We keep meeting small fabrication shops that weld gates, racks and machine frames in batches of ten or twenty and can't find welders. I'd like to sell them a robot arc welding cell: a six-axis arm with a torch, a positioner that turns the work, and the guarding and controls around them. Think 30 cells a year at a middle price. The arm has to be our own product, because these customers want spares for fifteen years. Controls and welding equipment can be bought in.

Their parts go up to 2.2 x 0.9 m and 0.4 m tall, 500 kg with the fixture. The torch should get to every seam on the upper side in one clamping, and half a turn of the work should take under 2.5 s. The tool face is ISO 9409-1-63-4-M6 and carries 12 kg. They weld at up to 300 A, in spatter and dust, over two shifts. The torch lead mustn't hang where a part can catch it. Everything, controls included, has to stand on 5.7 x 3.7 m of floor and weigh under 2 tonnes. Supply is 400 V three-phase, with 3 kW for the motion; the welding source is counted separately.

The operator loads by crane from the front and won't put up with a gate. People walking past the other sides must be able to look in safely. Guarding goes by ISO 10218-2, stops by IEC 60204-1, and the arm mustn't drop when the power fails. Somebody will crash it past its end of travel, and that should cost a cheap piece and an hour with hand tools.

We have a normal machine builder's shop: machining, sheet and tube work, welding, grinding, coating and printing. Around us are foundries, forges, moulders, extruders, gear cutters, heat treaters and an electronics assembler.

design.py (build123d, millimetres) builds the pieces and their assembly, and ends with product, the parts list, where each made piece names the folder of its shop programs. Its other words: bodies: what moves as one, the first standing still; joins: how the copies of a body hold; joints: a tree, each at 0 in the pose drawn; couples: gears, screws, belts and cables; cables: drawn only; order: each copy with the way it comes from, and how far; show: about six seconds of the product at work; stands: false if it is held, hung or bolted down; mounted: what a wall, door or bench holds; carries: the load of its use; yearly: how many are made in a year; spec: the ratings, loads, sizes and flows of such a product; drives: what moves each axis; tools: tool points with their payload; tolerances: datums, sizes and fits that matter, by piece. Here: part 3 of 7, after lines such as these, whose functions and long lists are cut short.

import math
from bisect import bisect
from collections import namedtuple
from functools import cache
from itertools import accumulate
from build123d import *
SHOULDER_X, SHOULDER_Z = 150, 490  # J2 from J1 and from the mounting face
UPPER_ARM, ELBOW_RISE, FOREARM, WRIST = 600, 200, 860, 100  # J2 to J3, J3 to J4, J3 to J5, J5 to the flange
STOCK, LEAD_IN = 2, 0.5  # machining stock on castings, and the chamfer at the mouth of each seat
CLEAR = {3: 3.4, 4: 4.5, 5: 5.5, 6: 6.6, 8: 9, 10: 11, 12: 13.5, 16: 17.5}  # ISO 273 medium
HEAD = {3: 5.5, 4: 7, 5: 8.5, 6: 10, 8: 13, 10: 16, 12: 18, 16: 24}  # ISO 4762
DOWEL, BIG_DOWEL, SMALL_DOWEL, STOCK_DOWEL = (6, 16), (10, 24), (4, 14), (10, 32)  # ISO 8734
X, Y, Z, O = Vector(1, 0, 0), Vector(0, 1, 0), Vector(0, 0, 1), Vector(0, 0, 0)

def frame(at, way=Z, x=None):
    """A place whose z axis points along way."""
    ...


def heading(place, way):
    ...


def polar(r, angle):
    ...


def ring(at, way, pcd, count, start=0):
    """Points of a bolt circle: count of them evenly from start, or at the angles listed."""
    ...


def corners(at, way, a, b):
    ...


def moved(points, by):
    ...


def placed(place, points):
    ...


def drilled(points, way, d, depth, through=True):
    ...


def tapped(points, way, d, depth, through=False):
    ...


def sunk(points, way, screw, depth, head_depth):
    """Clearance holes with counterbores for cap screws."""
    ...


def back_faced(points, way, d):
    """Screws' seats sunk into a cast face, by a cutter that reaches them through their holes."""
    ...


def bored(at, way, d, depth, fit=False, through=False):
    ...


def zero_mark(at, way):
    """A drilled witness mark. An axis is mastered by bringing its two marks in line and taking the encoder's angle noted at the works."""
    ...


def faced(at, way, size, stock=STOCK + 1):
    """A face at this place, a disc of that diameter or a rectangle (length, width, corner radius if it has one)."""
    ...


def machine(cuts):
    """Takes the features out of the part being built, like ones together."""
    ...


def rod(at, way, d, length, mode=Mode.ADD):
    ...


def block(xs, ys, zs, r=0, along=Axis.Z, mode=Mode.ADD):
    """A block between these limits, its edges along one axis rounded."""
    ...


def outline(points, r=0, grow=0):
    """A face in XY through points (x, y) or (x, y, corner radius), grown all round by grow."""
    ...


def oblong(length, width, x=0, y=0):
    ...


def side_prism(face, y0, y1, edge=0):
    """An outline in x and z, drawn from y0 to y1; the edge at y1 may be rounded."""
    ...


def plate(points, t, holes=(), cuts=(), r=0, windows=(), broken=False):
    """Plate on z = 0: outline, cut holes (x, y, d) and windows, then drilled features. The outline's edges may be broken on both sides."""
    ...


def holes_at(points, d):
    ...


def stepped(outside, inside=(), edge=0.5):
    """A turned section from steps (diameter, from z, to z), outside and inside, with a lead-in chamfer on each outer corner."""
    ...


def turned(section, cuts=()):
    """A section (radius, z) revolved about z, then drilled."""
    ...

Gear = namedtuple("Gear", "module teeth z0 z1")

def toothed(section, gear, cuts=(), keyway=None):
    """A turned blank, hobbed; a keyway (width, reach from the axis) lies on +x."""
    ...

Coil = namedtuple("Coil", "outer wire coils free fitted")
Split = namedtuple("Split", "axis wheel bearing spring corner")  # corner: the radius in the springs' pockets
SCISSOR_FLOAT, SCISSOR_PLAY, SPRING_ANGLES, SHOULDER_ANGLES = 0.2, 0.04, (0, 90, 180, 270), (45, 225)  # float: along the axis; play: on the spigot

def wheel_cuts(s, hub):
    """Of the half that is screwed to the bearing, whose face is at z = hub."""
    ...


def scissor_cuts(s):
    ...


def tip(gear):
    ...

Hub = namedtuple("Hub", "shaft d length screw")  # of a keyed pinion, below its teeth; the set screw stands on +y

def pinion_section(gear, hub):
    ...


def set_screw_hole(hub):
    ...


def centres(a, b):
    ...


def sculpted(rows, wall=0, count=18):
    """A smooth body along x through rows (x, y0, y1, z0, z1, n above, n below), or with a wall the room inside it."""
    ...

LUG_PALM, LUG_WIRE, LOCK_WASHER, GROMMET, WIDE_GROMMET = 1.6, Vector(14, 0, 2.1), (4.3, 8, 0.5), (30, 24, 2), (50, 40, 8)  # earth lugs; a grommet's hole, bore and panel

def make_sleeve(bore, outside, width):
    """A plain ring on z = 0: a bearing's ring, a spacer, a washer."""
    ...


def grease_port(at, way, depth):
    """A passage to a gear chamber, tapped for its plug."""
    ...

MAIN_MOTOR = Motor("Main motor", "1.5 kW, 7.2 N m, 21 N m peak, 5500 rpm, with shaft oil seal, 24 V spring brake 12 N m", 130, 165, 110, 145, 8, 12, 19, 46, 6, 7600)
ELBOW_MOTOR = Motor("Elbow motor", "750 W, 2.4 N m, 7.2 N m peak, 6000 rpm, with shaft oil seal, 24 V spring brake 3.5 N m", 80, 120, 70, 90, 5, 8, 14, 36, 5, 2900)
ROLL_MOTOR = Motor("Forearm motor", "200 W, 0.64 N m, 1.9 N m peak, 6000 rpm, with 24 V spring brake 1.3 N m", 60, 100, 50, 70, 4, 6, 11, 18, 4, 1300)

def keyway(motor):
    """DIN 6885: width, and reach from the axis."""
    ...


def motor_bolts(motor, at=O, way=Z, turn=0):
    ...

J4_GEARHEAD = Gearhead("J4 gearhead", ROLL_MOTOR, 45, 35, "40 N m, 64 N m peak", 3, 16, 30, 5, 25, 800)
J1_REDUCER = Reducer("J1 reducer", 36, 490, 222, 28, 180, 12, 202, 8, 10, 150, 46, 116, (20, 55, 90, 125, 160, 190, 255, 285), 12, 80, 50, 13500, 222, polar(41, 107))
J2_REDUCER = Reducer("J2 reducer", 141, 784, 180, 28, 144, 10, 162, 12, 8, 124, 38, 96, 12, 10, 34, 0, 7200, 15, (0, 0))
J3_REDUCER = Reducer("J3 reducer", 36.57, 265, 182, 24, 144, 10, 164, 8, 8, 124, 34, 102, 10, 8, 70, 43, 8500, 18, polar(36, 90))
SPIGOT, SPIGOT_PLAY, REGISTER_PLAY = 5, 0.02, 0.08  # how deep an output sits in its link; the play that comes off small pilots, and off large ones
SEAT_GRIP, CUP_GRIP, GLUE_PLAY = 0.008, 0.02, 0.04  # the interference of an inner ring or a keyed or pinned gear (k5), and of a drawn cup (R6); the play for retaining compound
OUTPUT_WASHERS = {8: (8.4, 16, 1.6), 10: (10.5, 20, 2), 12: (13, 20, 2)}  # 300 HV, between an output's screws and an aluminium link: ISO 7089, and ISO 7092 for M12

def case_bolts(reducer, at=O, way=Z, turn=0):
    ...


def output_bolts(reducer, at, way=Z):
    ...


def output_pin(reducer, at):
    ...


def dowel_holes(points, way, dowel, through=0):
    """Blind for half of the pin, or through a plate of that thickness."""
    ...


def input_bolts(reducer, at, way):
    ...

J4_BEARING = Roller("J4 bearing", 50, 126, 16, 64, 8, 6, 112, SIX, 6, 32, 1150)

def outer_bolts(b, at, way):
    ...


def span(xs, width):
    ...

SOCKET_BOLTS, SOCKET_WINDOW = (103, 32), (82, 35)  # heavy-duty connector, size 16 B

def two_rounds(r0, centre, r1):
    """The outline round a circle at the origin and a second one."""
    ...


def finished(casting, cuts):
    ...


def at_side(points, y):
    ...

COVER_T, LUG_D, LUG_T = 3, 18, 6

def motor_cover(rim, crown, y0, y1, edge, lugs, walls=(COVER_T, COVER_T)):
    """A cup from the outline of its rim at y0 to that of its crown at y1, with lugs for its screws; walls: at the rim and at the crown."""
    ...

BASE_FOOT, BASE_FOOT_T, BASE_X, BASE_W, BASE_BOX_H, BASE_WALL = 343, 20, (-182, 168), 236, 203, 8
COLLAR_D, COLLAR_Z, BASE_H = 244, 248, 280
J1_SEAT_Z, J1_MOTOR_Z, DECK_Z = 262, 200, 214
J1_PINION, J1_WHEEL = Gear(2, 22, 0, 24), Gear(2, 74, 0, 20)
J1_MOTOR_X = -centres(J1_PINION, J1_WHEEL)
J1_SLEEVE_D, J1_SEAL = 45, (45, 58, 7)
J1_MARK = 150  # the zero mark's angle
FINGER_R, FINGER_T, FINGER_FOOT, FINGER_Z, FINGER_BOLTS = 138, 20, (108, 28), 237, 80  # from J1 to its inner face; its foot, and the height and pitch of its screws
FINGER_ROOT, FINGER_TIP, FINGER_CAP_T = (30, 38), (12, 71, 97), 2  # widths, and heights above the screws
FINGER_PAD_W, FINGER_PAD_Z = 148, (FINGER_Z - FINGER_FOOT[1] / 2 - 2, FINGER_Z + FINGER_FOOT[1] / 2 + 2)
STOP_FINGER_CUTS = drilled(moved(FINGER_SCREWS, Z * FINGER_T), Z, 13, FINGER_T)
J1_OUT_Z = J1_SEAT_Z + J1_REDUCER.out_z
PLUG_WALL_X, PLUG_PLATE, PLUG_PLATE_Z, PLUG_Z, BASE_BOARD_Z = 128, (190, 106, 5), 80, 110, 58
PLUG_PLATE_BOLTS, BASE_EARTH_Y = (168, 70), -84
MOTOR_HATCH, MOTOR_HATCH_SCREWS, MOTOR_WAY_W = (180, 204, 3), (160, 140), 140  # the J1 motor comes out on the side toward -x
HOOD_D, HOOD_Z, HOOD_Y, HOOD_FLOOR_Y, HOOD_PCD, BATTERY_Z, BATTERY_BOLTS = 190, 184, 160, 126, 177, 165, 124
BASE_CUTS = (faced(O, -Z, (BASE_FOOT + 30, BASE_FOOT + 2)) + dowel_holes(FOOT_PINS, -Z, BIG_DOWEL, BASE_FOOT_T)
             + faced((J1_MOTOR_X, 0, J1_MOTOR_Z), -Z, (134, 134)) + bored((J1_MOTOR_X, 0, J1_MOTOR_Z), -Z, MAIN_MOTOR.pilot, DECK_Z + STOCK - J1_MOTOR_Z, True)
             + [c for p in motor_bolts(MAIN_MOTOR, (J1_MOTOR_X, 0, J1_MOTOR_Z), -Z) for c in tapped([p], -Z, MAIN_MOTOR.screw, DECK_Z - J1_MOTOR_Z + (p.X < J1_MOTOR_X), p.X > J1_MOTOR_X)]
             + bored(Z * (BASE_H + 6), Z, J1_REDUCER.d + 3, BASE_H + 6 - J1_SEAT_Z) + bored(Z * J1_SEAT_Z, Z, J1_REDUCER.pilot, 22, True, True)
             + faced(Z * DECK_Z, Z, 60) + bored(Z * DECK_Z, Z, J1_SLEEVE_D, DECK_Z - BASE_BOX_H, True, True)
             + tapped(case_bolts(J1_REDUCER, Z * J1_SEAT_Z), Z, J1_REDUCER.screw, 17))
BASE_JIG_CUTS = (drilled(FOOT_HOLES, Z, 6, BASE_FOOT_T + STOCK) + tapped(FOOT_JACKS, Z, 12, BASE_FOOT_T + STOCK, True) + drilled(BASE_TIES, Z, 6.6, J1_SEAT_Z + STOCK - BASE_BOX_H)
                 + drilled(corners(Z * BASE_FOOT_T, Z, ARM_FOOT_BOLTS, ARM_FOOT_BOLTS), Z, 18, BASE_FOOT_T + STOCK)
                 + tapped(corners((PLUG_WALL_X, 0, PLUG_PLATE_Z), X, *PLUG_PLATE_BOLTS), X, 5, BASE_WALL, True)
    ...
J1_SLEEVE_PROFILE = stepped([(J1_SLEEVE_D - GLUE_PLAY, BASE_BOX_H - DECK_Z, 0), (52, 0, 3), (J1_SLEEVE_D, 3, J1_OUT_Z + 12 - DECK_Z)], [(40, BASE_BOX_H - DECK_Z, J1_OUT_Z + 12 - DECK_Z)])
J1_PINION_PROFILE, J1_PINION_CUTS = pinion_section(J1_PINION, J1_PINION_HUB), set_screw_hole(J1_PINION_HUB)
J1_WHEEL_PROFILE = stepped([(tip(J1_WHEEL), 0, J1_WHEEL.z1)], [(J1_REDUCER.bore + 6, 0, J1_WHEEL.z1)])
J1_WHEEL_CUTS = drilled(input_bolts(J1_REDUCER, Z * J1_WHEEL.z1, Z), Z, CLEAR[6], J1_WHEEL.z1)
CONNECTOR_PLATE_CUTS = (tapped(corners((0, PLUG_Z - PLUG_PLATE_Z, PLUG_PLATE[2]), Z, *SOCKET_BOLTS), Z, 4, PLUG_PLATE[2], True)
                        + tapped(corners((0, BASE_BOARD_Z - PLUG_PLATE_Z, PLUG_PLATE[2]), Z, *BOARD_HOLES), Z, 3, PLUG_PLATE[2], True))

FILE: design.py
@cache
def base_casting():
    (x0, x1), w, t = BASE_X, BASE_W / 2, BASE_WALL
    with BuildPart() as base:
        block((-BASE_FOOT / 2, BASE_FOOT / 2), (-BASE_FOOT / 2, BASE_FOOT / 2), (-STOCK, BASE_FOOT_T), 10)
        block((x0, x1), (-w, w), (-STOCK, BASE_BOX_H + 4), 12)
        for z, xs, width, r in ((BASE_BOX_H + 4, BASE_X, BASE_W, 12), (COLLAR_Z, (-140, 112), 212, 70)):  # the shoulder
            with BuildSketch(Plane.XY.offset(z)):
                add(outline(span(xs, width), r))
        loft(ruled=True)
        rod(Z * (BASE_BOX_H + 8), Z, COLLAR_D, BASE_H - BASE_BOX_H - 8)
        rod((J1_MOTOR_X, 0, DECK_Z), Z, 76, 44)  # over the pinion
        block((-FINGER_R, -90), (-FINGER_PAD_W / 2, FINGER_PAD_W / 2), (DECK_Z, FINGER_PAD_Z[1]))  # the stop finger's pad, in a notch of the shoulder
        block((x0, -FINGER_R), (-FINGER_PAD_W / 2, FINGER_PAD_W / 2), (FINGER_PAD_Z[0], BASE_H), mode=Mode.SUBTRACT)
        block((x0 + 14, x0 + 50), (3 - w, 25 - w), (BASE_BOX_H, 240), 5)  # transport lug
        rod((0, w - t + 1, HOOD_Z), Y, HOOD_D, HOOD_Y - w + t - 1)  # battery housing
        block((-20, 60), (-w - 8, 1 - w), (65, 130), 8, Axis.Y)  # pad and rib
        add(side_prism(outline([(-85, BASE_FOOT_T - 1), (-70, BASE_FOOT_T - 1), (-8, 85), (-18, 92)]), -w - 6, 1 - w))
        rod((0, HOOD_FLOOR_Y, HOOD_Z), Y, HOOD_D - 26, HOOD_Y, Mode.SUBTRACT)
        block((x0 + t, PLUG_WALL_X - t), (t - w, w - t), (-STOCK, BASE_BOX_H), 8, mode=Mode.SUBTRACT)
        block((PLUG_WALL_X - 30, x1 - t), (t - w, w - t), (PLUG_PLATE_Z + 64, BASE_BOX_H), 8, mode=Mode.SUBTRACT)
        block((PLUG_WALL_X, x1 + 1), (-100, 100), (PLUG_PLATE_Z - 56, PLUG_PLATE_Z + 56), 4, Axis.X, Mode.SUBTRACT)  # connector recess
        block((PLUG_WALL_X - t - 1, PLUG_WALL_X + 1), (-70, 70), (PLUG_PLATE_Z - 54, PLUG_PLATE_Z + 48), 4, Axis.X, Mode.SUBTRACT)
        block((x0 - 1, x0 + t + 3), (-MOTOR_WAY_W / 2, MOTOR_WAY_W / 2), (-20, J1_MOTOR_Z + 1), 8, Axis.X, Mode.SUBTRACT)
        rod((0, w - t - 1, HOOD_Z - 65), Y, 20, 20, Mode.SUBTRACT)  # battery lead
        block((J1_MOTOR_X - 64, J1_MOTOR_X + 64), (-64, 64), (J1_MOTOR_Z - STOCK, BASE_BOX_H + 1), 12)  # motor pad
        rod(Z * DECK_Z, Z, 176, J1_SEAT_Z, Mode.SUBTRACT)  # gear chamber
        rod(Z * DECK_Z, Z, 184, J1_SEAT_Z - 22 - DECK_Z, Mode.SUBTRACT)
        rod(Z * (J1_SEAT_Z + STOCK), Z, J1_REDUCER.d + 3 - 2 * STOCK, 20, Mode.SUBTRACT)
        rod((J1_MOTOR_X, 0, DECK_Z), Z, 56, 35, Mode.SUBTRACT)
        rod((J1_MOTOR_X, 0, J1_MOTOR_Z - 3), Z, MAIN_MOTOR.pilot - 2 * STOCK, DECK_Z - J1_MOTOR_Z + 3, Mode.SUBTRACT)
        rod(Z * (DECK_Z - 1), Z, 56, STOCK + 1)
        rod(Z * (BASE_BOX_H - 1), Z, J1_SLEEVE_D - 2 * STOCK, 20, Mode.SUBTRACT)
    return base.part


def make_base():
    return finished(base_casting(), BASE_JIG_CUTS + BASE_CUTS)


def make_stop_finger():
    """x across, y upward from its screws."""
    (w, h), (root, shoulder), (tip_w, neck, top) = FINGER_FOOT, FINGER_ROOT, FINGER_TIP
    side = [(w / 2, -h / 2, 4), (w / 2, h / 2, 4), (root / 2, h / 2, 6), (root / 2, shoulder), (tip_w / 2, neck), (tip_w / 2, top)]
    return plate(side + [(-x, *rest) for x, *rest in side[::-1]], FINGER_T, cuts=STOP_FINGER_CUTS)


def make_finger_cap():
    (w, neck, top), t = FINGER_TIP, FINGER_CAP_T
    with BuildPart() as cap:
        block((-w / 2 - t, w / 2 + t), (neck + t, top + t), (-t, FINGER_T + t), t, Axis.Y)
        block((-w / 2, w / 2), (neck, top), (0, FINGER_T), mode=Mode.SUBTRACT)
    return cap.part


def make_j1_sleeve():
    return turned(J1_SLEEVE_PROFILE)


def make_j1_pinion():
    return toothed(J1_PINION_PROFILE, J1_PINION, J1_PINION_CUTS, keyway(MAIN_MOTOR))


def make_j1_wheel():
    return toothed(J1_WHEEL_PROFILE, J1_WHEEL, J1_WHEEL_CUTS)


def make_connector_plate():
    return plate(oblong(*PLUG_PLATE[:2]), PLUG_PLATE[2], holes_at(corners(O, Z, *PLUG_PLATE_BOLTS), 6), CONNECTOR_PLATE_CUTS, 4, [outline(oblong(*SOCKET_WINDOW, 0, PLUG_Z - PLUG_PLATE_Z), 4)])


def make_motor_hatch():
    return plate(oblong(*MOTOR_HATCH[:2]), MOTOR_HATCH[2], holes_at(corners(O, Z, *MOTOR_HATCH_SCREWS), 6), r=6)


def make_battery_lid():
    return plate(Face(Wire.make_circle(HOOD_D / 2)), 3, holes_at(ring(O, Z, HOOD_PCD, 4, 45), 5))


def make_battery_box():
    with BuildPart() as box:
        block((-69, 69), (-12, 12), (0, 3), 3)
        block((-56, 56), (-30, 30), (0, 29), 4)
        machine(drilled([(k * BATTERY_BOLTS / 2, 0, 3) for k in (-1, 1)], Z, CLEAR[4], 3))
    return box.part


# Turret and J2
TURRET_FOOT_D, TURRET_FOOT_Z = 206, (J1_OUT_Z - SPIGOT, 330)
J2_SEAT_Y, TURRET_WALL_Y, J2_MOTOR_Y, TURRET_COVER_Y = -42, -26, -2, 172
TURRET_OUTLINE = [(252, 366, 40), (252, 594, 85), (62, 594, 70), (-42, 522, 45), (-42, 366, 40)]
TURRET_CROWN = [(246, 378, 44), (246, 580, 70), (82, 580, 70), (4, 526, 45), (4, 378, 44)]
TURRET_LUGS, TURRET_EAR = [(258, 415), (95, 600), (-48, 440)], (256, 445)
DRUM_D, DRUM_BORE, DRUM_NOSE, DRUM_TOP = 176, 140, ((200, -19), 22), 416  # the closed drum that takes J1's torque from the foot to the J2 boss; its nose lies under the motor
DRUM_SIDE, DRUM_BACK_Z = [(-95, 329), (98, 329), (226, 380), (226, DRUM_TOP), (-95, DRUM_TOP)], 376
NOSE_POCKET, NOSE_ROOF = [(106, -20), (186, -20), (186, -6), (106, 28)], 20  # cored from below
TURRET_RIB_X, TURRET_RIB_T, TURRET_RIB, HARNESS_HOLE = 62, 16, [(-30, 400), (50, 400), (50, DRUM_TOP + 10), (-8, 560), (-30, 560)], (0, 400)
STRIKER_AT, STRIKER_D, STRIKER_H, STRIKER_SEAT, STRIKER_BOSS = (108, 30), 30, 26, 30, (54, 40)  # on the upper arm: how far it stands out, and how deep it sits in its boss
J1_RANGE, J2_RANGE, J3_RANGE, OVERRUN = (-170, 170), (-90, 160), (-86, 221), 1.5
# J2's striker meets a crush tube at each end of a curved rib under the reducer. The tube folds at about 30 kN, takes 1000 J over 34 mm, and is renewed;
# it is tilted to lie along the striker's way.
CRUSH_D, CRUSH_WALL, CRUSH_L, CRUSH_FLOOR, CRUSH_TILT, CRUSH_Y, STOP_RIB_R, STOP_RIB_Y = 28, 2, 50, 4, 10, -58, 142, -72
CRUSH_CAP_H, CRUSH_SPIGOT, CRUSH_GRIP, PAD_D, PAD_H = 6, 4, 0.06, 25, 3
CRUSH_TUBE_PROFILE = stepped([(CRUSH_D, -CRUSH_L, 0)], [(CRUSH_D - 2 * CRUSH_WALL, -CRUSH_L, -CRUSH_FLOOR)], 0.6)  # the chamfers start the first fold
CRUSH_TUBE_CUTS = drilled([O], Z, CLEAR[8], CRUSH_FLOOR)
CRUSH_CAP_PROFILE = stepped([(CRUSH_D - 2 * CRUSH_WALL + CRUSH_GRIP, -CRUSH_SPIGOT, 0), (CRUSH_D, 0, CRUSH_CAP_H)])
STRIKER_R, STRIKER_LAG = math.hypot(*STRIKER_AT), math.degrees(math.atan2(STRIKER_AT[1], STRIKER_AT[0]))
J1_LUG_ANGLE, J1_LUG_R, J1_LUG_Z = 180 - J1_RANGE[1] - 1, (132, 162), (310, 360)  # the lug at the turret's back meets the stop finger flat, a degree past the range
J1_LUG_HALF = [r * math.tan(math.radians(J1_LUG_ANGLE)) - (FINGER_TIP[0] / 2 + FINGER_CAP_T) / math.cos(math.radians(J1_LUG_ANGLE)) for r in J1_LUG_R]
J1_LUG = [(-60, -58), (-60, 58), (-J1_LUG_R[0], J1_LUG_HALF[0], 8), (-J1_LUG_R[1], J1_LUG_HALF[1], 3), (-J1_LUG_R[1], -J1_LUG_HALF[1], 3), (-J1_LUG_R[0], -J1_LUG_HALF[0], 8)]
J2_AT = Vector(SHOULDER_X, 0, SHOULDER_Z)
CRUSH_SEATS = [Pos(J2_AT + Y * CRUSH_Y) * Rot(0, end - STRIKER_LAG + k * OVERRUN, 0) * Pos(0, 0, STRIKER_R) * Rot(0, k * CRUSH_TILT, 0)
               * frame(X * (k * (STRIKER_D / 2 + PAD_H + CRUSH_CAP_H + CRUSH_L)), X * -k) for end, k in zip(J2_RANGE, (-1, 1))]
TURRET_COVER_CUTS = drilled(at_side(TURRET_LUGS, TURRET_WALL_Y + LUG_T), Y, 5, LUG_T)
TURRET_SEAT_Z = TURRET_FOOT_Z[1] - STOCK  # where the washers of J1's screws lie
TURRET_CUTS = (faced(Z * TURRET_FOOT_Z[0], -Z, TURRET_FOOT_D + 4) + bored(Z * TURRET_FOOT_Z[0], -Z, J1_REDUCER.out_d, SPIGOT, True) + bored(Z * J1_OUT_Z, -Z, J1_SEAL[1], J1_SEAL[2], True)
               + drilled(output_bolts(J1_REDUCER, Z * J1_OUT_Z), -Z, CLEAR[J1_REDUCER.out_screw], TURRET_FOOT_Z[1] - J1_OUT_Z) + dowel_holes(output_pin(J1_REDUCER, Z * J1_OUT_Z), -Z, DOWEL)
               + back_faced(output_bolts(J1_REDUCER, Z * TURRET_SEAT_Z), -Z, OUTPUT_WASHERS[J1_REDUCER.out_screw][1] + 1)
               + faced(J2_AT + Y * J2_SEAT_Y, -Y, J2_REDUCER.d + 6) + bored(J2_AT + Y * J2_SEAT_Y, -Y, J2_REDUCER.pilot, J2_REDUCER.pilot_h + 2, True)
               + bored(J2_AT + Y * (J2_SEAT_Y + J2_REDUCER.pilot_h + 2), -Y, MAIN_MOTOR.pilot, J2_MOTOR_Y + STOCK - J2_SEAT_Y - J2_REDUCER.pilot_h - 2, True, True)
               + tapped(case_bolts(J2_REDUCER, J2_AT + Y * J2_SEAT_Y, -Y), -Y, J2_REDUCER.screw, 18)
               + faced(J2_AT + Y * J2_MOTOR_Y, Y, (134, 134, 10)) + tapped(motor_bolts(MAIN_MOTOR, J2_AT + Y * J2_MOTOR_Y, Y), Y, MAIN_MOTOR.screw, 15))
TURRET_TIES = at_side([(-25, 500), (5, 450), (235, 402), (238, 556), (42, 560), (10, 530)], TURRET_WALL_Y)  # for cable ties, and to hold the casting by
TURRET_PORTS = grease_port(J2_AT + Y * -15 + Z * (J2_REDUCER.d / 2 + 1), Z, 40) + grease_port((*J1_REDUCER.vent, TURRET_FOOT_Z[1]), Z, TURRET_FOOT_Z[1] - J1_OUT_Z + 3)  # J2's inlet, J1's outlet
TURRET_JIG_CUTS = (drilled(TURRET_TIES, Y, 6.6, TURRET_WALL_Y - J2_SEAT_Y - 1) + tapped(at_side(TURRET_LUGS, TURRET_WALL_Y), Y, 4, 9) + TURRET_PORTS
                   + [c for seat in CRUSH_SEATS for c in tapped([seat.position], heading(seat, Z), 8, 18)]
                   + zero_mark((*polar(-TURRET_FOOT_D / 2, J1_MARK), TURRET_FOOT_Z[0] + 6), Vector(polar(-1, J1_MARK))) + zero_mark((TURRET_OUTLINE[0][0], J2_SEAT_Y + 8, SHOULDER_Z), X))


def drum_plan(grow=0):
    return two_rounds(DRUM_D / 2 + grow, DRUM_NOSE[0], DRUM_NOSE[1] + grow)


@cache
def turret_casting():
    z0, z1 = TURRET_FOOT_Z
    back = J2_SEAT_Y + 1
    with BuildPart() as drum:
        extrude(Pos(0, 0, z1 - 1) * drum_plan(), DRUM_TOP - z1 + 1, dir=Z)
        add(side_prism(outline(DRUM_SIDE), -100, 100), mode=Mode.INTERSECT)
        block((-100, 240), (-100, back), (DRUM_BACK_Z, DRUM_TOP), mode=Mode.SUBTRACT)
        block((TURRET_FOOT_D / 2 - 5, 240), (-100, back), (z1 - 1, DRUM_TOP), mode=Mode.SUBTRACT)
        extrude(Pos(0, 0, z1 - 1) * outline(NOSE_POCKET, 6), DRUM_TOP - NOSE_ROOF - z1, dir=Z, mode=Mode.SUBTRACT)
    with BuildPart() as stop_rib:
        rod(J2_AT + Y * (back + 1), -Y, 2 * STOP_RIB_R, back + 1 - STOP_RIB_Y)
        rod(J2_AT, -Y, J2_REDUCER.d + 6, 100, Mode.SUBTRACT)
        for seat in CRUSH_SEATS:
            split(bisect_by=Plane(seat), keep=Keep.BOTTOM)
    with BuildPart() as turret:
        rod(Z * (z0 - STOCK), Z, TURRET_FOOT_D, z1 - z0 + STOCK)
        extrude(Pos(0, 0, J1_LUG_Z[0]) * outline(J1_LUG), J1_LUG_Z[1] - J1_LUG_Z[0], dir=Z)
        add(drum.part)
        extrude(Plane.YZ.offset(TURRET_RIB_X) * outline(TURRET_RIB), TURRET_RIB_T, dir=X)
        rod(Z * z1, Z, DRUM_BORE, DRUM_TOP - z1 + 150, Mode.SUBTRACT)
        add(side_prism(outline(TURRET_OUTLINE), back, TURRET_WALL_Y))
        add(side_prism(outline([(-72, z1 - 2), (72, z1 - 2), (72, DRUM_TOP), (-38, 460), (-72, DRUM_TOP)]), back, TURRET_WALL_Y))  # the wall goes on through the drum to the foot
        for lug in at_side([*TURRET_LUGS, TURRET_EAR], back):
            rod(lug, Y, LUG_D + 2, TURRET_WALL_Y - back)
        rod(J2_AT + Y * (J2_SEAT_Y - STOCK), Y, J2_REDUCER.d + 2, J2_MOTOR_Y - 1 - J2_SEAT_Y + STOCK)
        block((SHOULDER_X - 64, SHOULDER_X + 64), (J2_MOTOR_Y - 2, J2_MOTOR_Y + STOCK), (SHOULDER_Z - 64, SHOULDER_Z + 64), 12, Axis.Y)  # motor pad
        add(stop_rib.part)
        rod(J2_AT + Y * (J2_SEAT_Y - 3), Y, J2_REDUCER.pilot - 2 * STOCK, J2_REDUCER.pilot_h + 3, Mode.SUBTRACT)
        rod(J2_AT + Y * J2_SEAT_Y, Y, MAIN_MOTOR.pilot - 2 * STOCK, 50, Mode.SUBTRACT)
        rod(Z * (z0 - 3), Z, J1_REDUCER.out_d - 2 * STOCK, SPIGOT + 1, Mode.SUBTRACT)
        rod(Z * z0, Z, J1_SLEEVE_D + 4, z1 - z0, Mode.SUBTRACT)
        rod((HARNESS_HOLE[0], back - 1, HARNESS_HOLE[1]), Y, 34, 20, Mode.SUBTRACT)
    return turret.part


def make_turret():
    return finished(turret_casting(), TURRET_JIG_CUTS + TURRET_CUTS)


def make_crush_tube():
    return turned(CRUSH_TUBE_PROFILE, CRUSH_TUBE_CUTS)


def make_crush_cap():
    return turned(CRUSH_CAP_PROFILE)


def make_turret_cover():
    return finished(turret_cover_casting(), TURRET_COVER_CUTS)


def turret_cover_casting():
    with BuildPart() as cover:
        add(motor_cover(TURRET_OUTLINE, TURRET_CROWN, TURRET_WALL_Y, TURRET_COVER_Y, 36, TURRET_LUGS, (3.5, 6)))  # thicker toward the riser
        extrude(Pos(0, 0, DRUM_TOP + 3) * drum_plan(3), 60, dir=-Z, mode=Mode.SUBTRACT)  # it straddles the drum
    return cover.part


# Upper arm: x from J2 to J3, y backward, z outward from its inner face
UPPER_ARM_Y = J2_SEAT_Y - J2_REDUCER.out_z + SPIGOT
J3_SEAT_Y = -66
J3_OUT_Z = UPPER_ARM_Y - J3_SEAT_Y + J3_REDUCER.out_z
SHOULDER_HUB, ELBOW_HUB, SHOULDER_WEB_Z, ELBOW_WEB_Z, SHOULDER_POCKET, ELBOW_POCKET = (184, 56), (202, 68), 20, 38, 150, 164  # diameter and depth
SHANK = [(35, -76, 72, 3, 50, 4, 7), (110, -62, 48, 3, 54, 3.2, 7), (200, -56, 42, 3, 58, 3, 7), (320, -57, 42, 3, 60, 3, 7), (450, -61, 43, 3, 63, 3, 7), (565, -70, 60, 3, 65, 4, 7)]
SHANK_WALL, SHANK_HOLES, CLAMP_BOSSES_X = 9, [(195, 0, 52), (357, -6, 52), (431, 15, 16), (480, -22, 30)], (230, 277)
HOLE_RIM = (15, 22)  # the width of the rim inside each large hole, and the z of its top
J3_AT, J3_SEAL, J3_SLEEVE_D, J3_MARK = X * UPPER_ARM, (40, 52, 7), 40, 120
SHOULDER_CAP_PCD, ELBOW_CAP_PCD = 167, 183
UPPER_ARM_PORTS = grease_port((*J2_REDUCER.vent, SHOULDER_WEB_Z), Z, SHOULDER_WEB_Z - SPIGOT) + grease_port(J3_AT + Vector(*J3_REDUCER.vent, ELBOW_WEB_Z), Z, ELBOW_WEB_Z - J3_OUT_Z)  # the outlets of J2 and J3
UPPER_ARM_CUTS = (faced(O, -Z, SHOULDER_HUB[0] + 4) + bored(O, -Z, J2_REDUCER.out_d, SPIGOT, True)
                  + drilled(output_bolts(J2_REDUCER, Z * SPIGOT, -Z), -Z, CLEAR[J2_REDUCER.out_screw], SHOULDER_WEB_Z + STOCK - SPIGOT)
                  + faced(J3_AT, -Z, ELBOW_HUB[0] + 4) + bored(J3_AT, -Z, J3_REDUCER.d + 4, J3_OUT_Z - SPIGOT) + bored(J3_AT + Z * (J3_OUT_Z - SPIGOT), -Z, J3_REDUCER.out_d, SPIGOT, True)
                  + bored(J3_AT + Z * J3_OUT_Z, -Z, J3_SEAL[1], J3_SEAL[2], True)
                  + drilled(output_bolts(J3_REDUCER, J3_AT + Z * J3_OUT_Z, -Z), -Z, CLEAR[J3_REDUCER.out_screw], ELBOW_WEB_Z + STOCK - J3_OUT_Z)
                  + faced((*STRIKER_AT, 0), -Z, STRIKER_BOSS[0] + 4) + bored((*STRIKER_AT, 0), -Z, STRIKER_D, STRIKER_SEAT, True) + tapped([(*STRIKER_AT, STRIKER_SEAT)], -Z, 6, 12.5)
                  + faced(Z * SHOULDER_HUB[1], Z, SHOULDER_HUB[0] + 4) + faced(Z * SHOULDER_WEB_Z, Z, J2_REDUCER.out_pcd + 28) + tapped(ring(Z * SHOULDER_HUB[1], Z, SHOULDER_CAP_PCD, 4, 45), Z, 5, 12)
                  + faced(J3_AT + Z * ELBOW_HUB[1], Z, ELBOW_HUB[0] + 4) + faced(J3_AT + Z * ELBOW_WEB_Z, Z, J3_REDUCER.out_pcd + 24) + tapped(ring(J3_AT + Z * ELBOW_HUB[1], Z, ELBOW_CAP_PCD, 4, 45), Z, 5, 12)
                  + dowel_holes(output_pin(J2_REDUCER, Z * SPIGOT), -Z, DOWEL, SHOULDER_WEB_Z - SPIGOT) + dowel_holes(output_pin(J3_REDUCER, J3_AT + Z * J3_OUT_Z), -Z, DOWEL, ELBOW_WEB_Z - J3_OUT_Z)
                  + UPPER_ARM_PORTS + zero_mark((0, -SHOULDER_HUB[0] / 2, 6), -Y) + zero_mark(J3_AT + Vector(*polar(ELBOW_HUB[0] / 2, J3_MARK - 90), 6), Vector(polar(1, J3_MARK - 90))))
UPPER_ARM_JIG_CUTS = drilled([(x, y, 68) for x, y, d in SHANK_HOLES if d > 20], Z, 6.6, 24)  # for cable ties, and to hold the casting by
CAP_H, CAP_FLANGE, STRIKER_SINK = 18, 5, 7
STRIKER_PROFILE = stepped([(STRIKER_D - GLUE_PLAY, -STRIKER_H, STRIKER_SEAT)], [(HEAD[6] + 1, -STRIKER_H, STRIKER_SINK - STRIKER_H)], 1)
STRIKER_CUTS = drilled([Z * STRIKER_SEAT], Z, CLEAR[6], STRIKER_H + STRIKER_SEAT - STRIKER_SINK)
BUFFER_D, BUFFER_H = 26, 20  # J3's buffer
SHOULDER_CAP_PROFILE = stepped([(SHOULDER_HUB[0] - 2, 0, CAP_FLANGE), (SHOULDER_POCKET + 4, CAP_FLANGE, CAP_H)], [(SHOULDER_POCKET - 6, 0, CAP_H - 4), (GROMMET[0] + 10, CAP_H - 4, CAP_H - GROMMET[2]), (GROMMET[0], CAP_H - GROMMET[2], CAP_H)], 1.5)

SHOULDER_CAP_CUTS = drilled(ring(Z * CAP_FLANGE, Z, SHOULDER_CAP_PCD, 4, 45), Z, CLEAR[5], CAP_FLANGE)
ELBOW_CAP_PROFILE = stepped([(ELBOW_HUB[0] - 2, 0, CAP_FLANGE), (ELBOW_POCKET + 4, CAP_FLANGE, CAP_H - 4)], [(ELBOW_POCKET - 6, 0, CAP_H - 8)], 1.5)
ELBOW_CAP_CUTS = drilled(ring(Z * CAP_FLANGE, Z, ELBOW_CAP_PCD, 4, 45), Z, CLEAR[5], CAP_FLANGE)


@cache
def upper_arm_casting():
    with BuildPart() as arm:
        add(sculpted(SHANK))
        rod(Z * -STOCK, Z, SHOULDER_HUB[0], SHOULDER_HUB[1] + 2 * STOCK)
        rod(J3_AT - Z * STOCK, Z, ELBOW_HUB[0], ELBOW_HUB[1] + 2 * STOCK)
        for x in CLAMP_BOSSES_X:
            rod((x, 28, 17), Y, 20, 24)
        add(sculpted(SHANK, SHANK_WALL) & Solid.make_box(UPPER_ARM - 229, 200, 100, Plane(origin=(124, -100, 0))), mode=Mode.SUBTRACT)
        rod((*STRIKER_AT, -STOCK), Z, STRIKER_BOSS[0], STRIKER_BOSS[1] + STOCK)
        for x, y, d in SHANK_HOLES:
            if d > 50:
                rod((x, y, 8), Z, d + 2 * HOLE_RIM[0], HOLE_RIM[1] - 8)
            rod((x, y, 0), Z, d, HOLE_RIM[1], Mode.SUBTRACT)
        rod(Z * (SHOULDER_WEB_Z + STOCK), Z, SHOULDER_POCKET, 50, Mode.SUBTRACT)
        rod(J3_AT + Z * (ELBOW_WEB_Z + STOCK), Z, ELBOW_POCKET, 50, Mode.SUBTRACT)
        block((60, 92), (-20, 10), (SHOULDER_WEB_Z + STOCK + 2, 49), 10, Axis.X, Mode.SUBTRACT)  # cable ways
        block((84, 140), (-19, 9), (20, 45), 10, Axis.X, Mode.SUBTRACT)
        block((UPPER_ARM - 127, UPPER_ARM - 92), (-22, 16), (28, 57), 8, Axis.X, Mode.SUBTRACT)
        block((UPPER_ARM - 97, UPPER_ARM - 66), (-22, 16), (34, 63), 8, Axis.X, Mode.SUBTRACT)
        rod(Z * -3, Z, J2_REDUCER.out_d - 2 * STOCK, SPIGOT + 1, Mode.SUBTRACT)
        rod(J3_AT - Z * 3, Z, J3_REDUCER.d, J3_OUT_Z - SPIGOT + 1, Mode.SUBTRACT)
        rod(J3_AT, Z, J3_SLEEVE_D + 4, 60, Mode.SUBTRACT)
    return arm.part


def make_upper_arm():
    return finished(upper_arm_casting(), UPPER_ARM_JIG_CUTS + UPPER_ARM_CUTS)


def make_shoulder_cap():
    return turned(SHOULDER_CAP_PROFILE, SHOULDER_CAP_CUTS)


def make_elbow_cap():
    return turned(ELBOW_CAP_PROFILE, ELBOW_CAP_CUTS)


def make_striker():
    return turned(STRIKER_PROFILE, STRIKER_CUTS)


def make_stop_buffer():
    return turned(stepped([(BUFFER_D, 0.5, BUFFER_H - 0.5)], [(HEAD[12], 0.5, BUFFER_H - 0.5)], 1))


def make_buffer_core():
    return make_sleeve(12.5, HEAD[12], BUFFER_H)


# Elbow, from J3
J3_PINION, J3_WHEEL, J4_PINION = Gear(1.5, 19, 0, 17), Gear(1.5, 73, 0, 15), Gear(1.5, 30, 0, 17)
# J4's last wheel is split; its springs take up the backlash to 12 N m. While the pinion goes in, a cone-pointed screw in the grease outlet wedges the two halves' teeth in line
J4_SCISSOR, J4_WHEEL = Gear(1.5, 58, SCISSOR_FLOAT, 8), Gear(1.5, 58, 8, 16)
J4_SPLIT = Split("J4", J4_WHEEL, J4_BEARING, Coil(6.5, 1.2, 3, 10, 8), 2.5)
J3_MOTOR_ANGLE, J3_MOTOR_Y, J3_WALL_Y, ELBOW_BACK_Y, J3_COVER_Y = 206, -17, -29, -20, 110
J3_MOTOR_AT = polar(centres(J3_PINION, J3_WHEEL), J3_MOTOR_ANGLE)
TO_J3_MOTOR = Vector(J3_MOTOR_AT[0], 0, J3_MOTOR_AT[1]).normalized()
J3_SEAT, J3_MOTOR_SEAT = frame(Y * J3_SEAT_Y, -Y, TO_J3_MOTOR), frame((J3_MOTOR_AT[0], J3_MOTOR_Y, J3_MOTOR_AT[1]), -Y, TO_J3_MOTOR)
J3_COVER_OUTLINE, J3_COVER_LUGS = [(23, 78, 14), (-122, 9, 14), (-122, -91, 14), (23, -91, 14)], [(-128, -45), (-50, -97), (-73, 42)]
J3_COVER_CROWN = [(23, 74, 14), (-110, 10.7, 14), (-110, -80, 14), (23, -80, 14)]
ELBOW_BOX = [(24, 172, 6), (172, 172, 20), (242, 112, 14), (242, 58, 14), (136, -2, 16), (24, 38, 14)]
ELBOW_SIDE_Y, SIDE_COVER_H, ELBOW_WALL, SIDE_SCREWS = 95, 30, 7, [(35, 161), (232, 108), (136, 9), (36, 48)]
ELBOW_BOX_WALL, ELBOW_BOX_FILLET = 12, 6  # the box is open at the side, so its walls take the forearm's side loads in bending
ELBOW_HEAD = [(130, -66, 70, 100, 316, 3.6, 6), (172, -69, 73, 97, 299, 3, 5), (222, -70, 70, 96, 270, 2.4, 4)]
ELBOW_CHEEK = [(131, 150, 180, 46, 298), (176, 140, 174, 50, 277), (216, 110, 138, 52, 240)]  # the head flows down to the side cover
HEAD_REAR_X, J4_WALL_X, J4_GEAR_X, J4_FACE_X, J4_BEARING_X = 130, 180, 194, 220, 218
J4_MOTOR_Z, J4_BACK_SEAL, J4_NECK_D = ELBOW_RISE - centres(J4_PINION, J4_WHEEL), (J4_BEARING.bore, 78, 8), 76
J4_SHOULDER_D, J4_WAY_D, J4_ROOM = 75, 84, 3  # the back seal goes in from the rear, against a shoulder that lets the screws' heads by; the gears' room to the cast walls
J4_FLOOR_X, J4_PINION_X, J4_BORE = J4_GEAR_X - J4_ROOM, J4_GEAR_X - 1, 44
J4_AT, J4_SEAL, J4_RING_D, J4_RING_END = Z * ELBOW_RISE, (80, 95, 8), 140, 246
SLOT_W, SLOT_Z, J3_CABLE_HOLE = 90, 92, (40, 56)  # the J4 motor goes in here; y and z of the harness's hole
SHELF_SCREWS = [Vector(x, y, ELBOW_BOX[0][1]) for x in (60, 110) for y in (-55, 62)]
REAR_PLATE_SCREWS = [Vector(HEAD_REAR_X, y, z) for y, z in ((-50, 215), (54, 215), (-28, 285), (32, 285))]
SLOT_LID_SCREWS = [Vector(ELBOW_BOX[0][0], y, z) for y in (-53, 53) for z in (100, 150)]
J3_STOP_AT, J4_PLUG_AT = Vector(136, UPPER_ARM_Y - 1, 73), Vector(J4_GEAR_X + J4_WHEEL.z0, 0, 286)  # the buffer that meets either flank of the upper arm; the boss on top of the head
J4_INLET_AT = Vector(J4_PLUG_AT.X, -70, J4_MOTOR_Z - 6)
J3_STOP_BOSS_L = 32  # inward from the buffer's seat
HEAD_BOSS_AT = J4_PLUG_AT + Vector(0, 36, -5)  # tapped, for a hose clip
DOWNWARD, TO_J3_MARK = TO_J3_MOTOR.cross(Y), X.rotate(Axis.Y, -J3_MARK)
ELBOW_PORTS = (grease_port(Y * -40 + DOWNWARD * (J3_REDUCER.d / 2 + 3), DOWNWARD, 26)  # J3's inlet; J4's inlet at the pinion, and its outlet on top
               + grease_port(J4_INLET_AT, -Y, 46) + grease_port(J4_PLUG_AT, Z, 40))
ELBOW_CUTS = (faced(Y * J3_SEAT_Y, -Y, J3_REDUCER.d + 10, 5) + bored(Y * J3_SEAT_Y, -Y, J3_REDUCER.pilot, 14, True)
              + faced(Y * (J3_WALL_Y + 1), -Y, J3_SLEEVE_D + 10, 1) + bored(Y * (J3_WALL_Y + 1), -Y, J3_SLEEVE_D, J3_MOTOR_Y + STOCK - J3_WALL_Y - 1, True, True)
              + tapped(placed(J3_SEAT, case_bolts(J3_REDUCER)), -Y, J3_REDUCER.screw, 18) + faced(J3_STOP_AT, -Y, BUFFER_D + 12) + tapped([J3_STOP_AT], -Y, 12, 23)
              + faced(Y * ELBOW_SIDE_Y + Vector(133, 0, 85), Y, (224, 180)) + tapped(at_side(SIDE_SCREWS, ELBOW_SIDE_Y), Y, 4, 10)
              + faced(J3_MOTOR_SEAT.position, Y, 106) + bored(J3_MOTOR_SEAT.position, Y, ELBOW_MOTOR.pilot, 5, True)
              + tapped(placed(J3_MOTOR_SEAT, motor_bolts(ELBOW_MOTOR)), Y, ELBOW_MOTOR.screw, J3_MOTOR_Y - J3_WALL_Y, True)
              + faced(J4_AT + X * J4_FACE_X, X, J4_RING_D + 6, 8) + bored(J4_AT + X * J4_FACE_X, X, J4_BEARING.d, J4_FACE_X - J4_BEARING_X, True)
              + tapped(outer_bolts(J4_BEARING, J4_AT + X * J4_BEARING_X, X), X, J4_BEARING.outer_screw, 16) + bored(J4_AT + X * J4_FLOOR_X, X, J4_SHOULDER_D, J4_FLOOR_X - J4_WALL_X + STOCK, through=True)
              + faced(J4_AT + X * J4_WALL_X, -X, J4_WAY_D - 2) + bored(J4_AT + X * J4_WALL_X, -X, J4_BACK_SEAL[1], J4_BACK_SEAL[2], True)
              + faced((J4_WALL_X, 0, J4_MOTOR_Z), -X, (68, 68, 8)) + bored((J4_WALL_X, 0, J4_MOTOR_Z), -X, ROLL_MOTOR.pilot, J4_FLOOR_X - J4_WALL_X, True, True)
              + tapped(motor_bolts(ROLL_MOTOR, (J4_WALL_X, 0, J4_MOTOR_Z), -X), -X, ROLL_MOTOR.screw, 11))
ELBOW_JIG_CUTS = (drilled(at_side([(-110, -80), (-84, -84)], ELBOW_BACK_Y), Y, 6.6, ELBOW_BACK_Y - J3_WALL_Y)  # drains and cable ties, and to hold the casting by
                  + drilled(at_side([(200, 70), (130, 25), (80, 100), (150, 100)], J3_SEAT_Y + 1), -Y, 6.6, ELBOW_BOX_WALL)
                  + drilled([(ELBOW_BOX[2][0], y, 101) for y in (5.5 - SLOT_W / 2, SLOT_W / 2 - 5.5)], X, 6.6, ELBOW_BOX[2][0] - J4_WALL_X + STOCK, False) + drilled([(ELBOW_BOX[2][0], J3_CABLE_HOLE[0], 65)], X, 6.6, 2 * ELBOW_BOX_WALL)
                  + tapped(at_side(J3_COVER_LUGS[:2], ELBOW_BACK_Y), Y, 4, 9, True) + tapped(at_side(J3_COVER_LUGS[2:], ELBOW_BACK_Y), Y, 4, 10) + tapped(SHELF_SCREWS, Z, 6, 13) + tapped(REAR_PLATE_SCREWS, -X, 5, 8, True) + tapped(SLOT_LID_SCREWS, -X, 4, 7)
                  + tapped([HEAD_BOSS_AT], Z, 6, 12) + ELBOW_PORTS + zero_mark(TO_J3_MARK * (J3_REDUCER.d / 2 + 3) + Y * (J3_SEAT_Y + 6), TO_J3_MARK))
J3_SLEEVE_END = J3_WALL_Y + 1 - J3_SEAT_Y + J3_REDUCER.out_z + 12
J3_SLEEVE_PROFILE = stepped([(J3_SLEEVE_D - GLUE_PLAY, -8, 0), (J3_SLEEVE_D + 6, 0, 3), (J3_SLEEVE_D, 3, J3_SLEEVE_END)], [(J3_SLEEVE_D - 5, -8, J3_SLEEVE_END)])
J3_PINION_HUB, J4_PINION_HUB = Hub(ELBOW_MOTOR.shaft, 24, 12, 5), Hub(J4_GEARHEAD.shaft, 32, 9, 4)
J3_PINION_PROFILE, J3_PINION_CUTS = pinion_section(J3_PINION, J3_PINION_HUB), set_screw_hole(J3_PINION_HUB)
J3_WHEEL_PROFILE = stepped([(tip(J3_WHEEL), 0, J3_WHEEL.z1)], [(J3_REDUCER.bore + 6, 0, J3_WHEEL.z1)])
J3_WHEEL_CUTS = drilled(input_bolts(J3_REDUCER, Z * J3_WHEEL.z1, Z), Z, CLEAR[5], J3_WHEEL.z1)
J4_PINION_PROFILE, J4_PINION_CUTS = pinion_section(J4_PINION, J4_PINION_HUB), set_screw_hole(J4_PINION_HUB)
J4_HUB = J4_BEARING_X - J4_GEAR_X
J4_TRACK_D = J4_BACK_SEAL[0] - SPIGOT_PLAY  # the wheel's long spigot carries the other half, and the back seal runs on it
J4_WHEEL_PROFILE = stepped([(J4_TRACK_D, J4_WALL_X - 2 - J4_GEAR_X, J4_WHEEL.z0), (tip(J4_WHEEL), J4_WHEEL.z0, J4_WHEEL.z1), (78, J4_WHEEL.z1, J4_HUB), (J4_BEARING.bore - SPIGOT_PLAY, J4_HUB, J4_HUB + 4)],
                           [(J4_BORE, J4_WALL_X - 2 - J4_GEAR_X, J4_HUB + 4)])
J4_WHEEL_CUTS, J4_SCISSOR_WHEEL_CUTS = wheel_cuts(J4_SPLIT, J4_HUB), scissor_cuts(J4_SPLIT)
J4_SCISSOR_WHEEL_PROFILE = stepped([(tip(J4_SCISSOR), J4_SCISSOR.z0, J4_SCISSOR.z1)], [(J4_TRACK_D + SCISSOR_PLAY, J4_SCISSOR.z0, J4_SCISSOR.z1)])
J4_RING_L, CLAMP_GAP = J4_RING_END - J4_BEARING_X, 2.3  # a cap seats on its bearing and stops short of the casting
J4_RING_PROFILE = stepped([(J4_RING_D, CLAMP_GAP, J4_RING_L)], [(J4_BEARING.d + 0.05, CLAMP_GAP, J4_BEARING.width), (J4_SEAL[1], J4_BEARING.width, J4_RING_L)], 1)
J4_RING_CUTS = sunk(outer_bolts(J4_BEARING, Z * J4_RING_L, Z), Z, J4_BEARING.outer_screw, J4_RING_L - J4_BEARING.width, 6.5)
J4_MARK = Vector(polar(1, 112.5))  # the side that J4's zero marks face, between two of the tube's screws
J4_RING_JIG_CUTS = zero_mark(J4_MARK * (J4_RING_D / 2) + Z * (J4_RING_L - 5), J4_MARK)
FEEDER_SHELF_T, FEEDER_X, FEEDER_Y, FEEDER_Z, FEEDER_HINGE_Y = 6, (-100, 120), (-68, 88), (187, 345), 10
FEEDER_SCREWS, FEEDER_PLUG = [Vector(x, y, FEEDER_SHELF_T) for x, y in ((-108, -50), (-108, 60), (-20, -60), (86, -60))], (85, 38)
FEEDER_SHELF_CUTS = tapped(FEEDER_SCREWS, Z, 5, FEEDER_SHELF_T, True)
# The torch cable runs in a pipe of its own, from the feeder through J4 to a bush in the forearm, so that it touches neither the motors' cables nor their room.
PIPE_D, PIPE_WALL, PIPE_X, REAR_PLATE_T = 25, 1.5, (124, 570), 2


@cache
def elbow_casting():
    gear_case = two_rounds(J3_REDUCER.d / 2 + 3, J3_MOTOR_AT, 30)
    motor_x, motor_z = J3_MOTOR_AT
    with BuildPart() as room:
        add(side_prism(outline([(x, z) for x, z, _ in ELBOW_BOX], ELBOW_BOX_WALL + ELBOW_BOX_FILLET, -ELBOW_BOX_WALL), J3_SEAT_Y + ELBOW_BOX_WALL + 1, ELBOW_SIDE_Y + 5))
        add(sculpted(ELBOW_HEAD, ELBOW_WALL, 5) & Solid.make_box(J4_WALL_X - STOCK - HEAD_REAR_X - 8, 200, 300, Plane(origin=(HEAD_REAR_X + 8, -100, 140))))
        block((J4_WALL_X - STOCK, 260), (-80, 64), (92, 200), mode=Mode.SUBTRACT)
        add(side_prism(gear_case, -80, ELBOW_BACK_Y), mode=Mode.SUBTRACT)
        for boss in at_side(SIDE_SCREWS, ELBOW_SIDE_Y + 6):
            rod(boss, -Y, 18, 26, Mode.SUBTRACT)
        for boss in SHELF_SCREWS:
            rod(boss, -Z, 16, 19, Mode.SUBTRACT)
        rod(J3_STOP_AT, Y, BUFFER_D + 4, J3_STOP_BOSS_L, Mode.SUBTRACT)
    with BuildPart() as elbow:
        add(side_prism(outline(ELBOW_BOX), J3_SEAT_Y + 1, ELBOW_SIDE_Y + STOCK))
        add(sculpted(ELBOW_HEAD, count=5))
        add(Solid.make_loft([(Plane.YZ.offset(x) * outline([(30, low), (ELBOW_SIDE_Y - 1, low), (ELBOW_SIDE_Y - 1, side, 8), (y, high, 20), (30, high)])).outer_wire() for x, low, side, y, high in ELBOW_CHEEK], True))
        add(side_prism(gear_case, J3_SEAT_Y - STOCK, ELBOW_BACK_Y))
        add(side_prism(outline(J3_COVER_OUTLINE, grow=2), J3_WALL_Y, ELBOW_BACK_Y))  # the motor cover's back
        for lug in at_side(J3_COVER_LUGS, J3_WALL_Y):
            rod(lug, Y, LUG_D + 2, ELBOW_BACK_Y - J3_WALL_Y)
        rod((motor_x, ELBOW_BACK_Y - 1, motor_z), Y, 102, J3_MOTOR_Y + STOCK - ELBOW_BACK_Y + 1)  # motor pad
        rod(J3_STOP_AT - Y * STOCK, Y, BUFFER_D + 8, 16)
        for boss in (J4_PLUG_AT, HEAD_BOSS_AT):
            rod(boss, -Z, 18, 16)
        rod(J4_INLET_AT, Y, 18, 10)
        add(room.part, mode=Mode.SUBTRACT)
        block((ELBOW_BOX[0][0] - 1, HEAD_REAR_X - 1), (-SLOT_W / 2, SLOT_W / 2), (SLOT_Z, 180), 5, Axis.X, Mode.SUBTRACT)
        block((HEAD_REAR_X - 2, J4_WALL_X - STOCK), (-35, 35), (J4_MOTOR_Z - 35, J4_MOTOR_Z + 35), 5, Axis.X, Mode.SUBTRACT)
        rod(J4_AT + X * (HEAD_REAR_X - 1), X, J4_WAY_D, J4_WALL_X - STOCK - HEAD_REAR_X + 1, Mode.SUBTRACT)  # way for the torch pipe, the driver and the seal
        rod(J4_AT + X * HEAD_REAR_X, X, J4_SHOULDER_D - 2 * STOCK, 70, Mode.SUBTRACT)
        rod(J4_AT + X * J4_FLOOR_X, X, tip(J4_WHEEL) + 2 * J4_ROOM, 40, Mode.SUBTRACT)  # J4 gear chamber
        rod((J4_FLOOR_X, 0, J4_MOTOR_Z), X, tip(J4_PINION) + 2 * J4_ROOM, J4_PINION_X + J4_PINION.z1 + J4_ROOM - J4_FLOOR_X, Mode.SUBTRACT)
        rod((J4_WALL_X - 3, 0, J4_MOTOR_Z), X, ROLL_MOTOR.pilot - 2 * STOCK, 17, Mode.SUBTRACT)
        rod(Y * J3_WALL_Y, -Y, J3_REDUCER.pilot - 2 * STOCK, 45, Mode.SUBTRACT)  # J3 gear chamber
        rod((motor_x, J3_MOTOR_Y + 3, motor_z), -Y, tip(J3_PINION) + 7, 42, Mode.SUBTRACT)
        rod(Y * (J3_WALL_Y - 1), Y, J3_SLEEVE_D - 2 * STOCK, 16, Mode.SUBTRACT)
        rod((ELBOW_BOX[0][0] - 1, *J3_CABLE_HOLE), X, 30, 30, Mode.SUBTRACT)
    return elbow.part


def make_elbow():
    return finished(elbow_casting(), ELBOW_JIG_CUTS + ELBOW_CUTS)


def make_j3_sleeve():
    return turned(J3_SLEEVE_PROFILE)


def make_j3_pinion():
    return toothed(J3_PINION_PROFILE, J3_PINION, J3_PINION_CUTS, keyway(ELBOW_MOTOR))


def make_j3_wheel():
    return toothed(J3_WHEEL_PROFILE, J3_WHEEL, J3_WHEEL_CUTS)


def make_j4_pinion():
    return toothed(J4_PINION_PROFILE, J4_PINION, J4_PINION_CUTS, keyway(J4_GEARHEAD))


def make_j4_wheel():
    return toothed(J4_WHEEL_PROFILE, J4_WHEEL, J4_WHEEL_CUTS)


def make_j4_scissor_wheel():
    return toothed(J4_SCISSOR_WHEEL_PROFILE, J4_SCISSOR, J4_SCISSOR_WHEEL_CUTS)


def make_j4_ring():
    return turned(J4_RING_PROFILE, J4_RING_CUTS + J4_RING_JIG_CUTS)


def make_j4_liner():
    """Keeps the cables off the turning steel."""
    seat, end = J4_BEARING_X + 4.3, ROOT_X - 4.3
    return turned(stepped([(J4_BORE - 0.6, J4_WALL_X - 3, seat), (J4_BEARING.bore - 1, seat, end), (J4_BORE - 0.6, end, TUBE_X[0] + 8)], [(J4_BORE - 3, J4_WALL_X - 3, TUBE_X[0] + 8)], 0.3))


def make_j3_motor_cover():
    with BuildPart() as cover:
        add(motor_cover(J3_COVER_OUTLINE, J3_COVER_CROWN, ELBOW_BACK_Y, J3_COVER_Y, 8, J3_COVER_LUGS))
        block((8, 30), (ELBOW_BACK_Y - 1, J3_CABLE_HOLE[0] + 14), (J3_CABLE_HOLE[1] - 17, J3_CABLE_HOLE[1] + 14), mode=Mode.SUBTRACT)  # slot for the harness
        machine(drilled(at_side(J3_COVER_LUGS, ELBOW_BACK_Y + LUG_T), Y, 5, LUG_T))
    return cover.part


def make_elbow_side_cover():
    def shape(inset, y0, y1):
        return Solid.make_loft([(Plane.XZ.offset(-y) * outline([(x, z, r + 14) for x, z, r in ELBOW_BOX], grow=g - inset)).outer_wire() for y, g in ((y0, 0), (y1, -14))], True)
    top = ELBOW_SIDE_Y + SIDE_COVER_H
    with BuildPart() as room:
        add(shape(COVER_T + 0.5, ELBOW_SIDE_Y - 1, top - COVER_T))
        for boss in at_side(SIDE_SCREWS, ELBOW_SIDE_Y - 2):
            rod(boss, Y, 15, SIDE_COVER_H + 2, Mode.SUBTRACT)
    with BuildPart() as cover:
        add(shape(0, ELBOW_SIDE_Y, top))
        for boss in at_side(SIDE_SCREWS, ELBOW_SIDE_Y):
            rod(boss, Y, 15, LUG_T)
        add(room.part, mode=Mode.SUBTRACT)
        machine(drilled(at_side(SIDE_SCREWS, top), Y, 5, SIDE_COVER_H) + drilled(at_side(SIDE_SCREWS, top), Y, 9, SIDE_COVER_H - LUG_T))
    return cover.part


def make_elbow_rear_plate():
    """x across, y the height above J3."""
    return plate([(-62, 173), (66, 173), (66, 290, 20), (40, 324, 14), (-36, 324, 14), (-62, 290, 20)], REAR_PLATE_T, [(p.Y, p.Z, 6) for p in REAR_PLATE_SCREWS] + [(0, ELBOW_RISE, PIPE_D + 0.2)])


def make_torch_pipe():
    return make_sleeve(PIPE_D - 2 * PIPE_WALL, PIPE_D, PIPE_X[1] - PIPE_X[0])


def make_elbow_slot_lid():
    """One corner is stepped over the gear case."""
    step = ELBOW_BACK_Y + 2
    return plate([(-61, SLOT_Z), (step, SLOT_Z, 2), (step, 86, 2), (61, 86), (61, 170), (-61, 170)], 2, [(p.Y, p.Z, 5) for p in SLOT_LID_SCREWS], r=4)


def make_feeder_shelf():
    return plate(oblong(243, 140, 5.5, 2), FEEDER_SHELF_T, holes_at(SHELF_SCREWS, 7) + [(*FEEDER_PLUG, 20)], FEEDER_SHELF_CUTS, 8)


def make_feeder_case():
    (x0, x1), (y0, y1), (z0, z1) = FEEDER_X, FEEDER_Y, FEEDER_Z
    with BuildPart() as case:
        block(FEEDER_X, FEEDER_Y, FEEDER_Z)
        chamfer(case.edges().filter_by(Axis.X).group_by(Axis.Z)[-1], 16)
        block((x0 + 3, x1 - 3), (y0 + 18, y1 - 3), (z0 + 6, z1 - 18), mode=Mode.SUBTRACT)
        foot = ELBOW_BOX[0][1] + FEEDER_SHELF_T
        block((x0 - 15, x1), (y0, 72), (foot, z0), 6)  # insulating base
        for p in FEEDER_SCREWS[2:]:
            block((p.X - 8, p.X + 8), (y0 - 1, p.Y + 7), (z0, z1), mode=Mode.SUBTRACT)
        machine(drilled([(p.X, p.Y, z0) for p in FEEDER_SCREWS], Z, CLEAR[5], z0 - foot) + drilled(moved(SHELF_SCREWS, Z * FEEDER_SHELF_T), -Z, 14, 7))
        rod(J4_AT + X * (x1 - 4), X, 22, 5, Mode.SUBTRACT)
        block(FEEDER_X, (FEEDER_HINGE_Y - 0.5, FEEDER_HINGE_Y + 0.5), (z1 - 1, z1), mode=Mode.SUBTRACT)  # the door's seams
        block(FEEDER_X, (y1 - 1, y1), (z0 + 12, z0 + 13), mode=Mode.SUBTRACT)
        for y in (-42, 20):  # the case's screws
            rod((x1 - 10, y, z1), Z, 8, 2)
            rod((x1, y, z1 - 12), X, 8, 2)
    return case.part
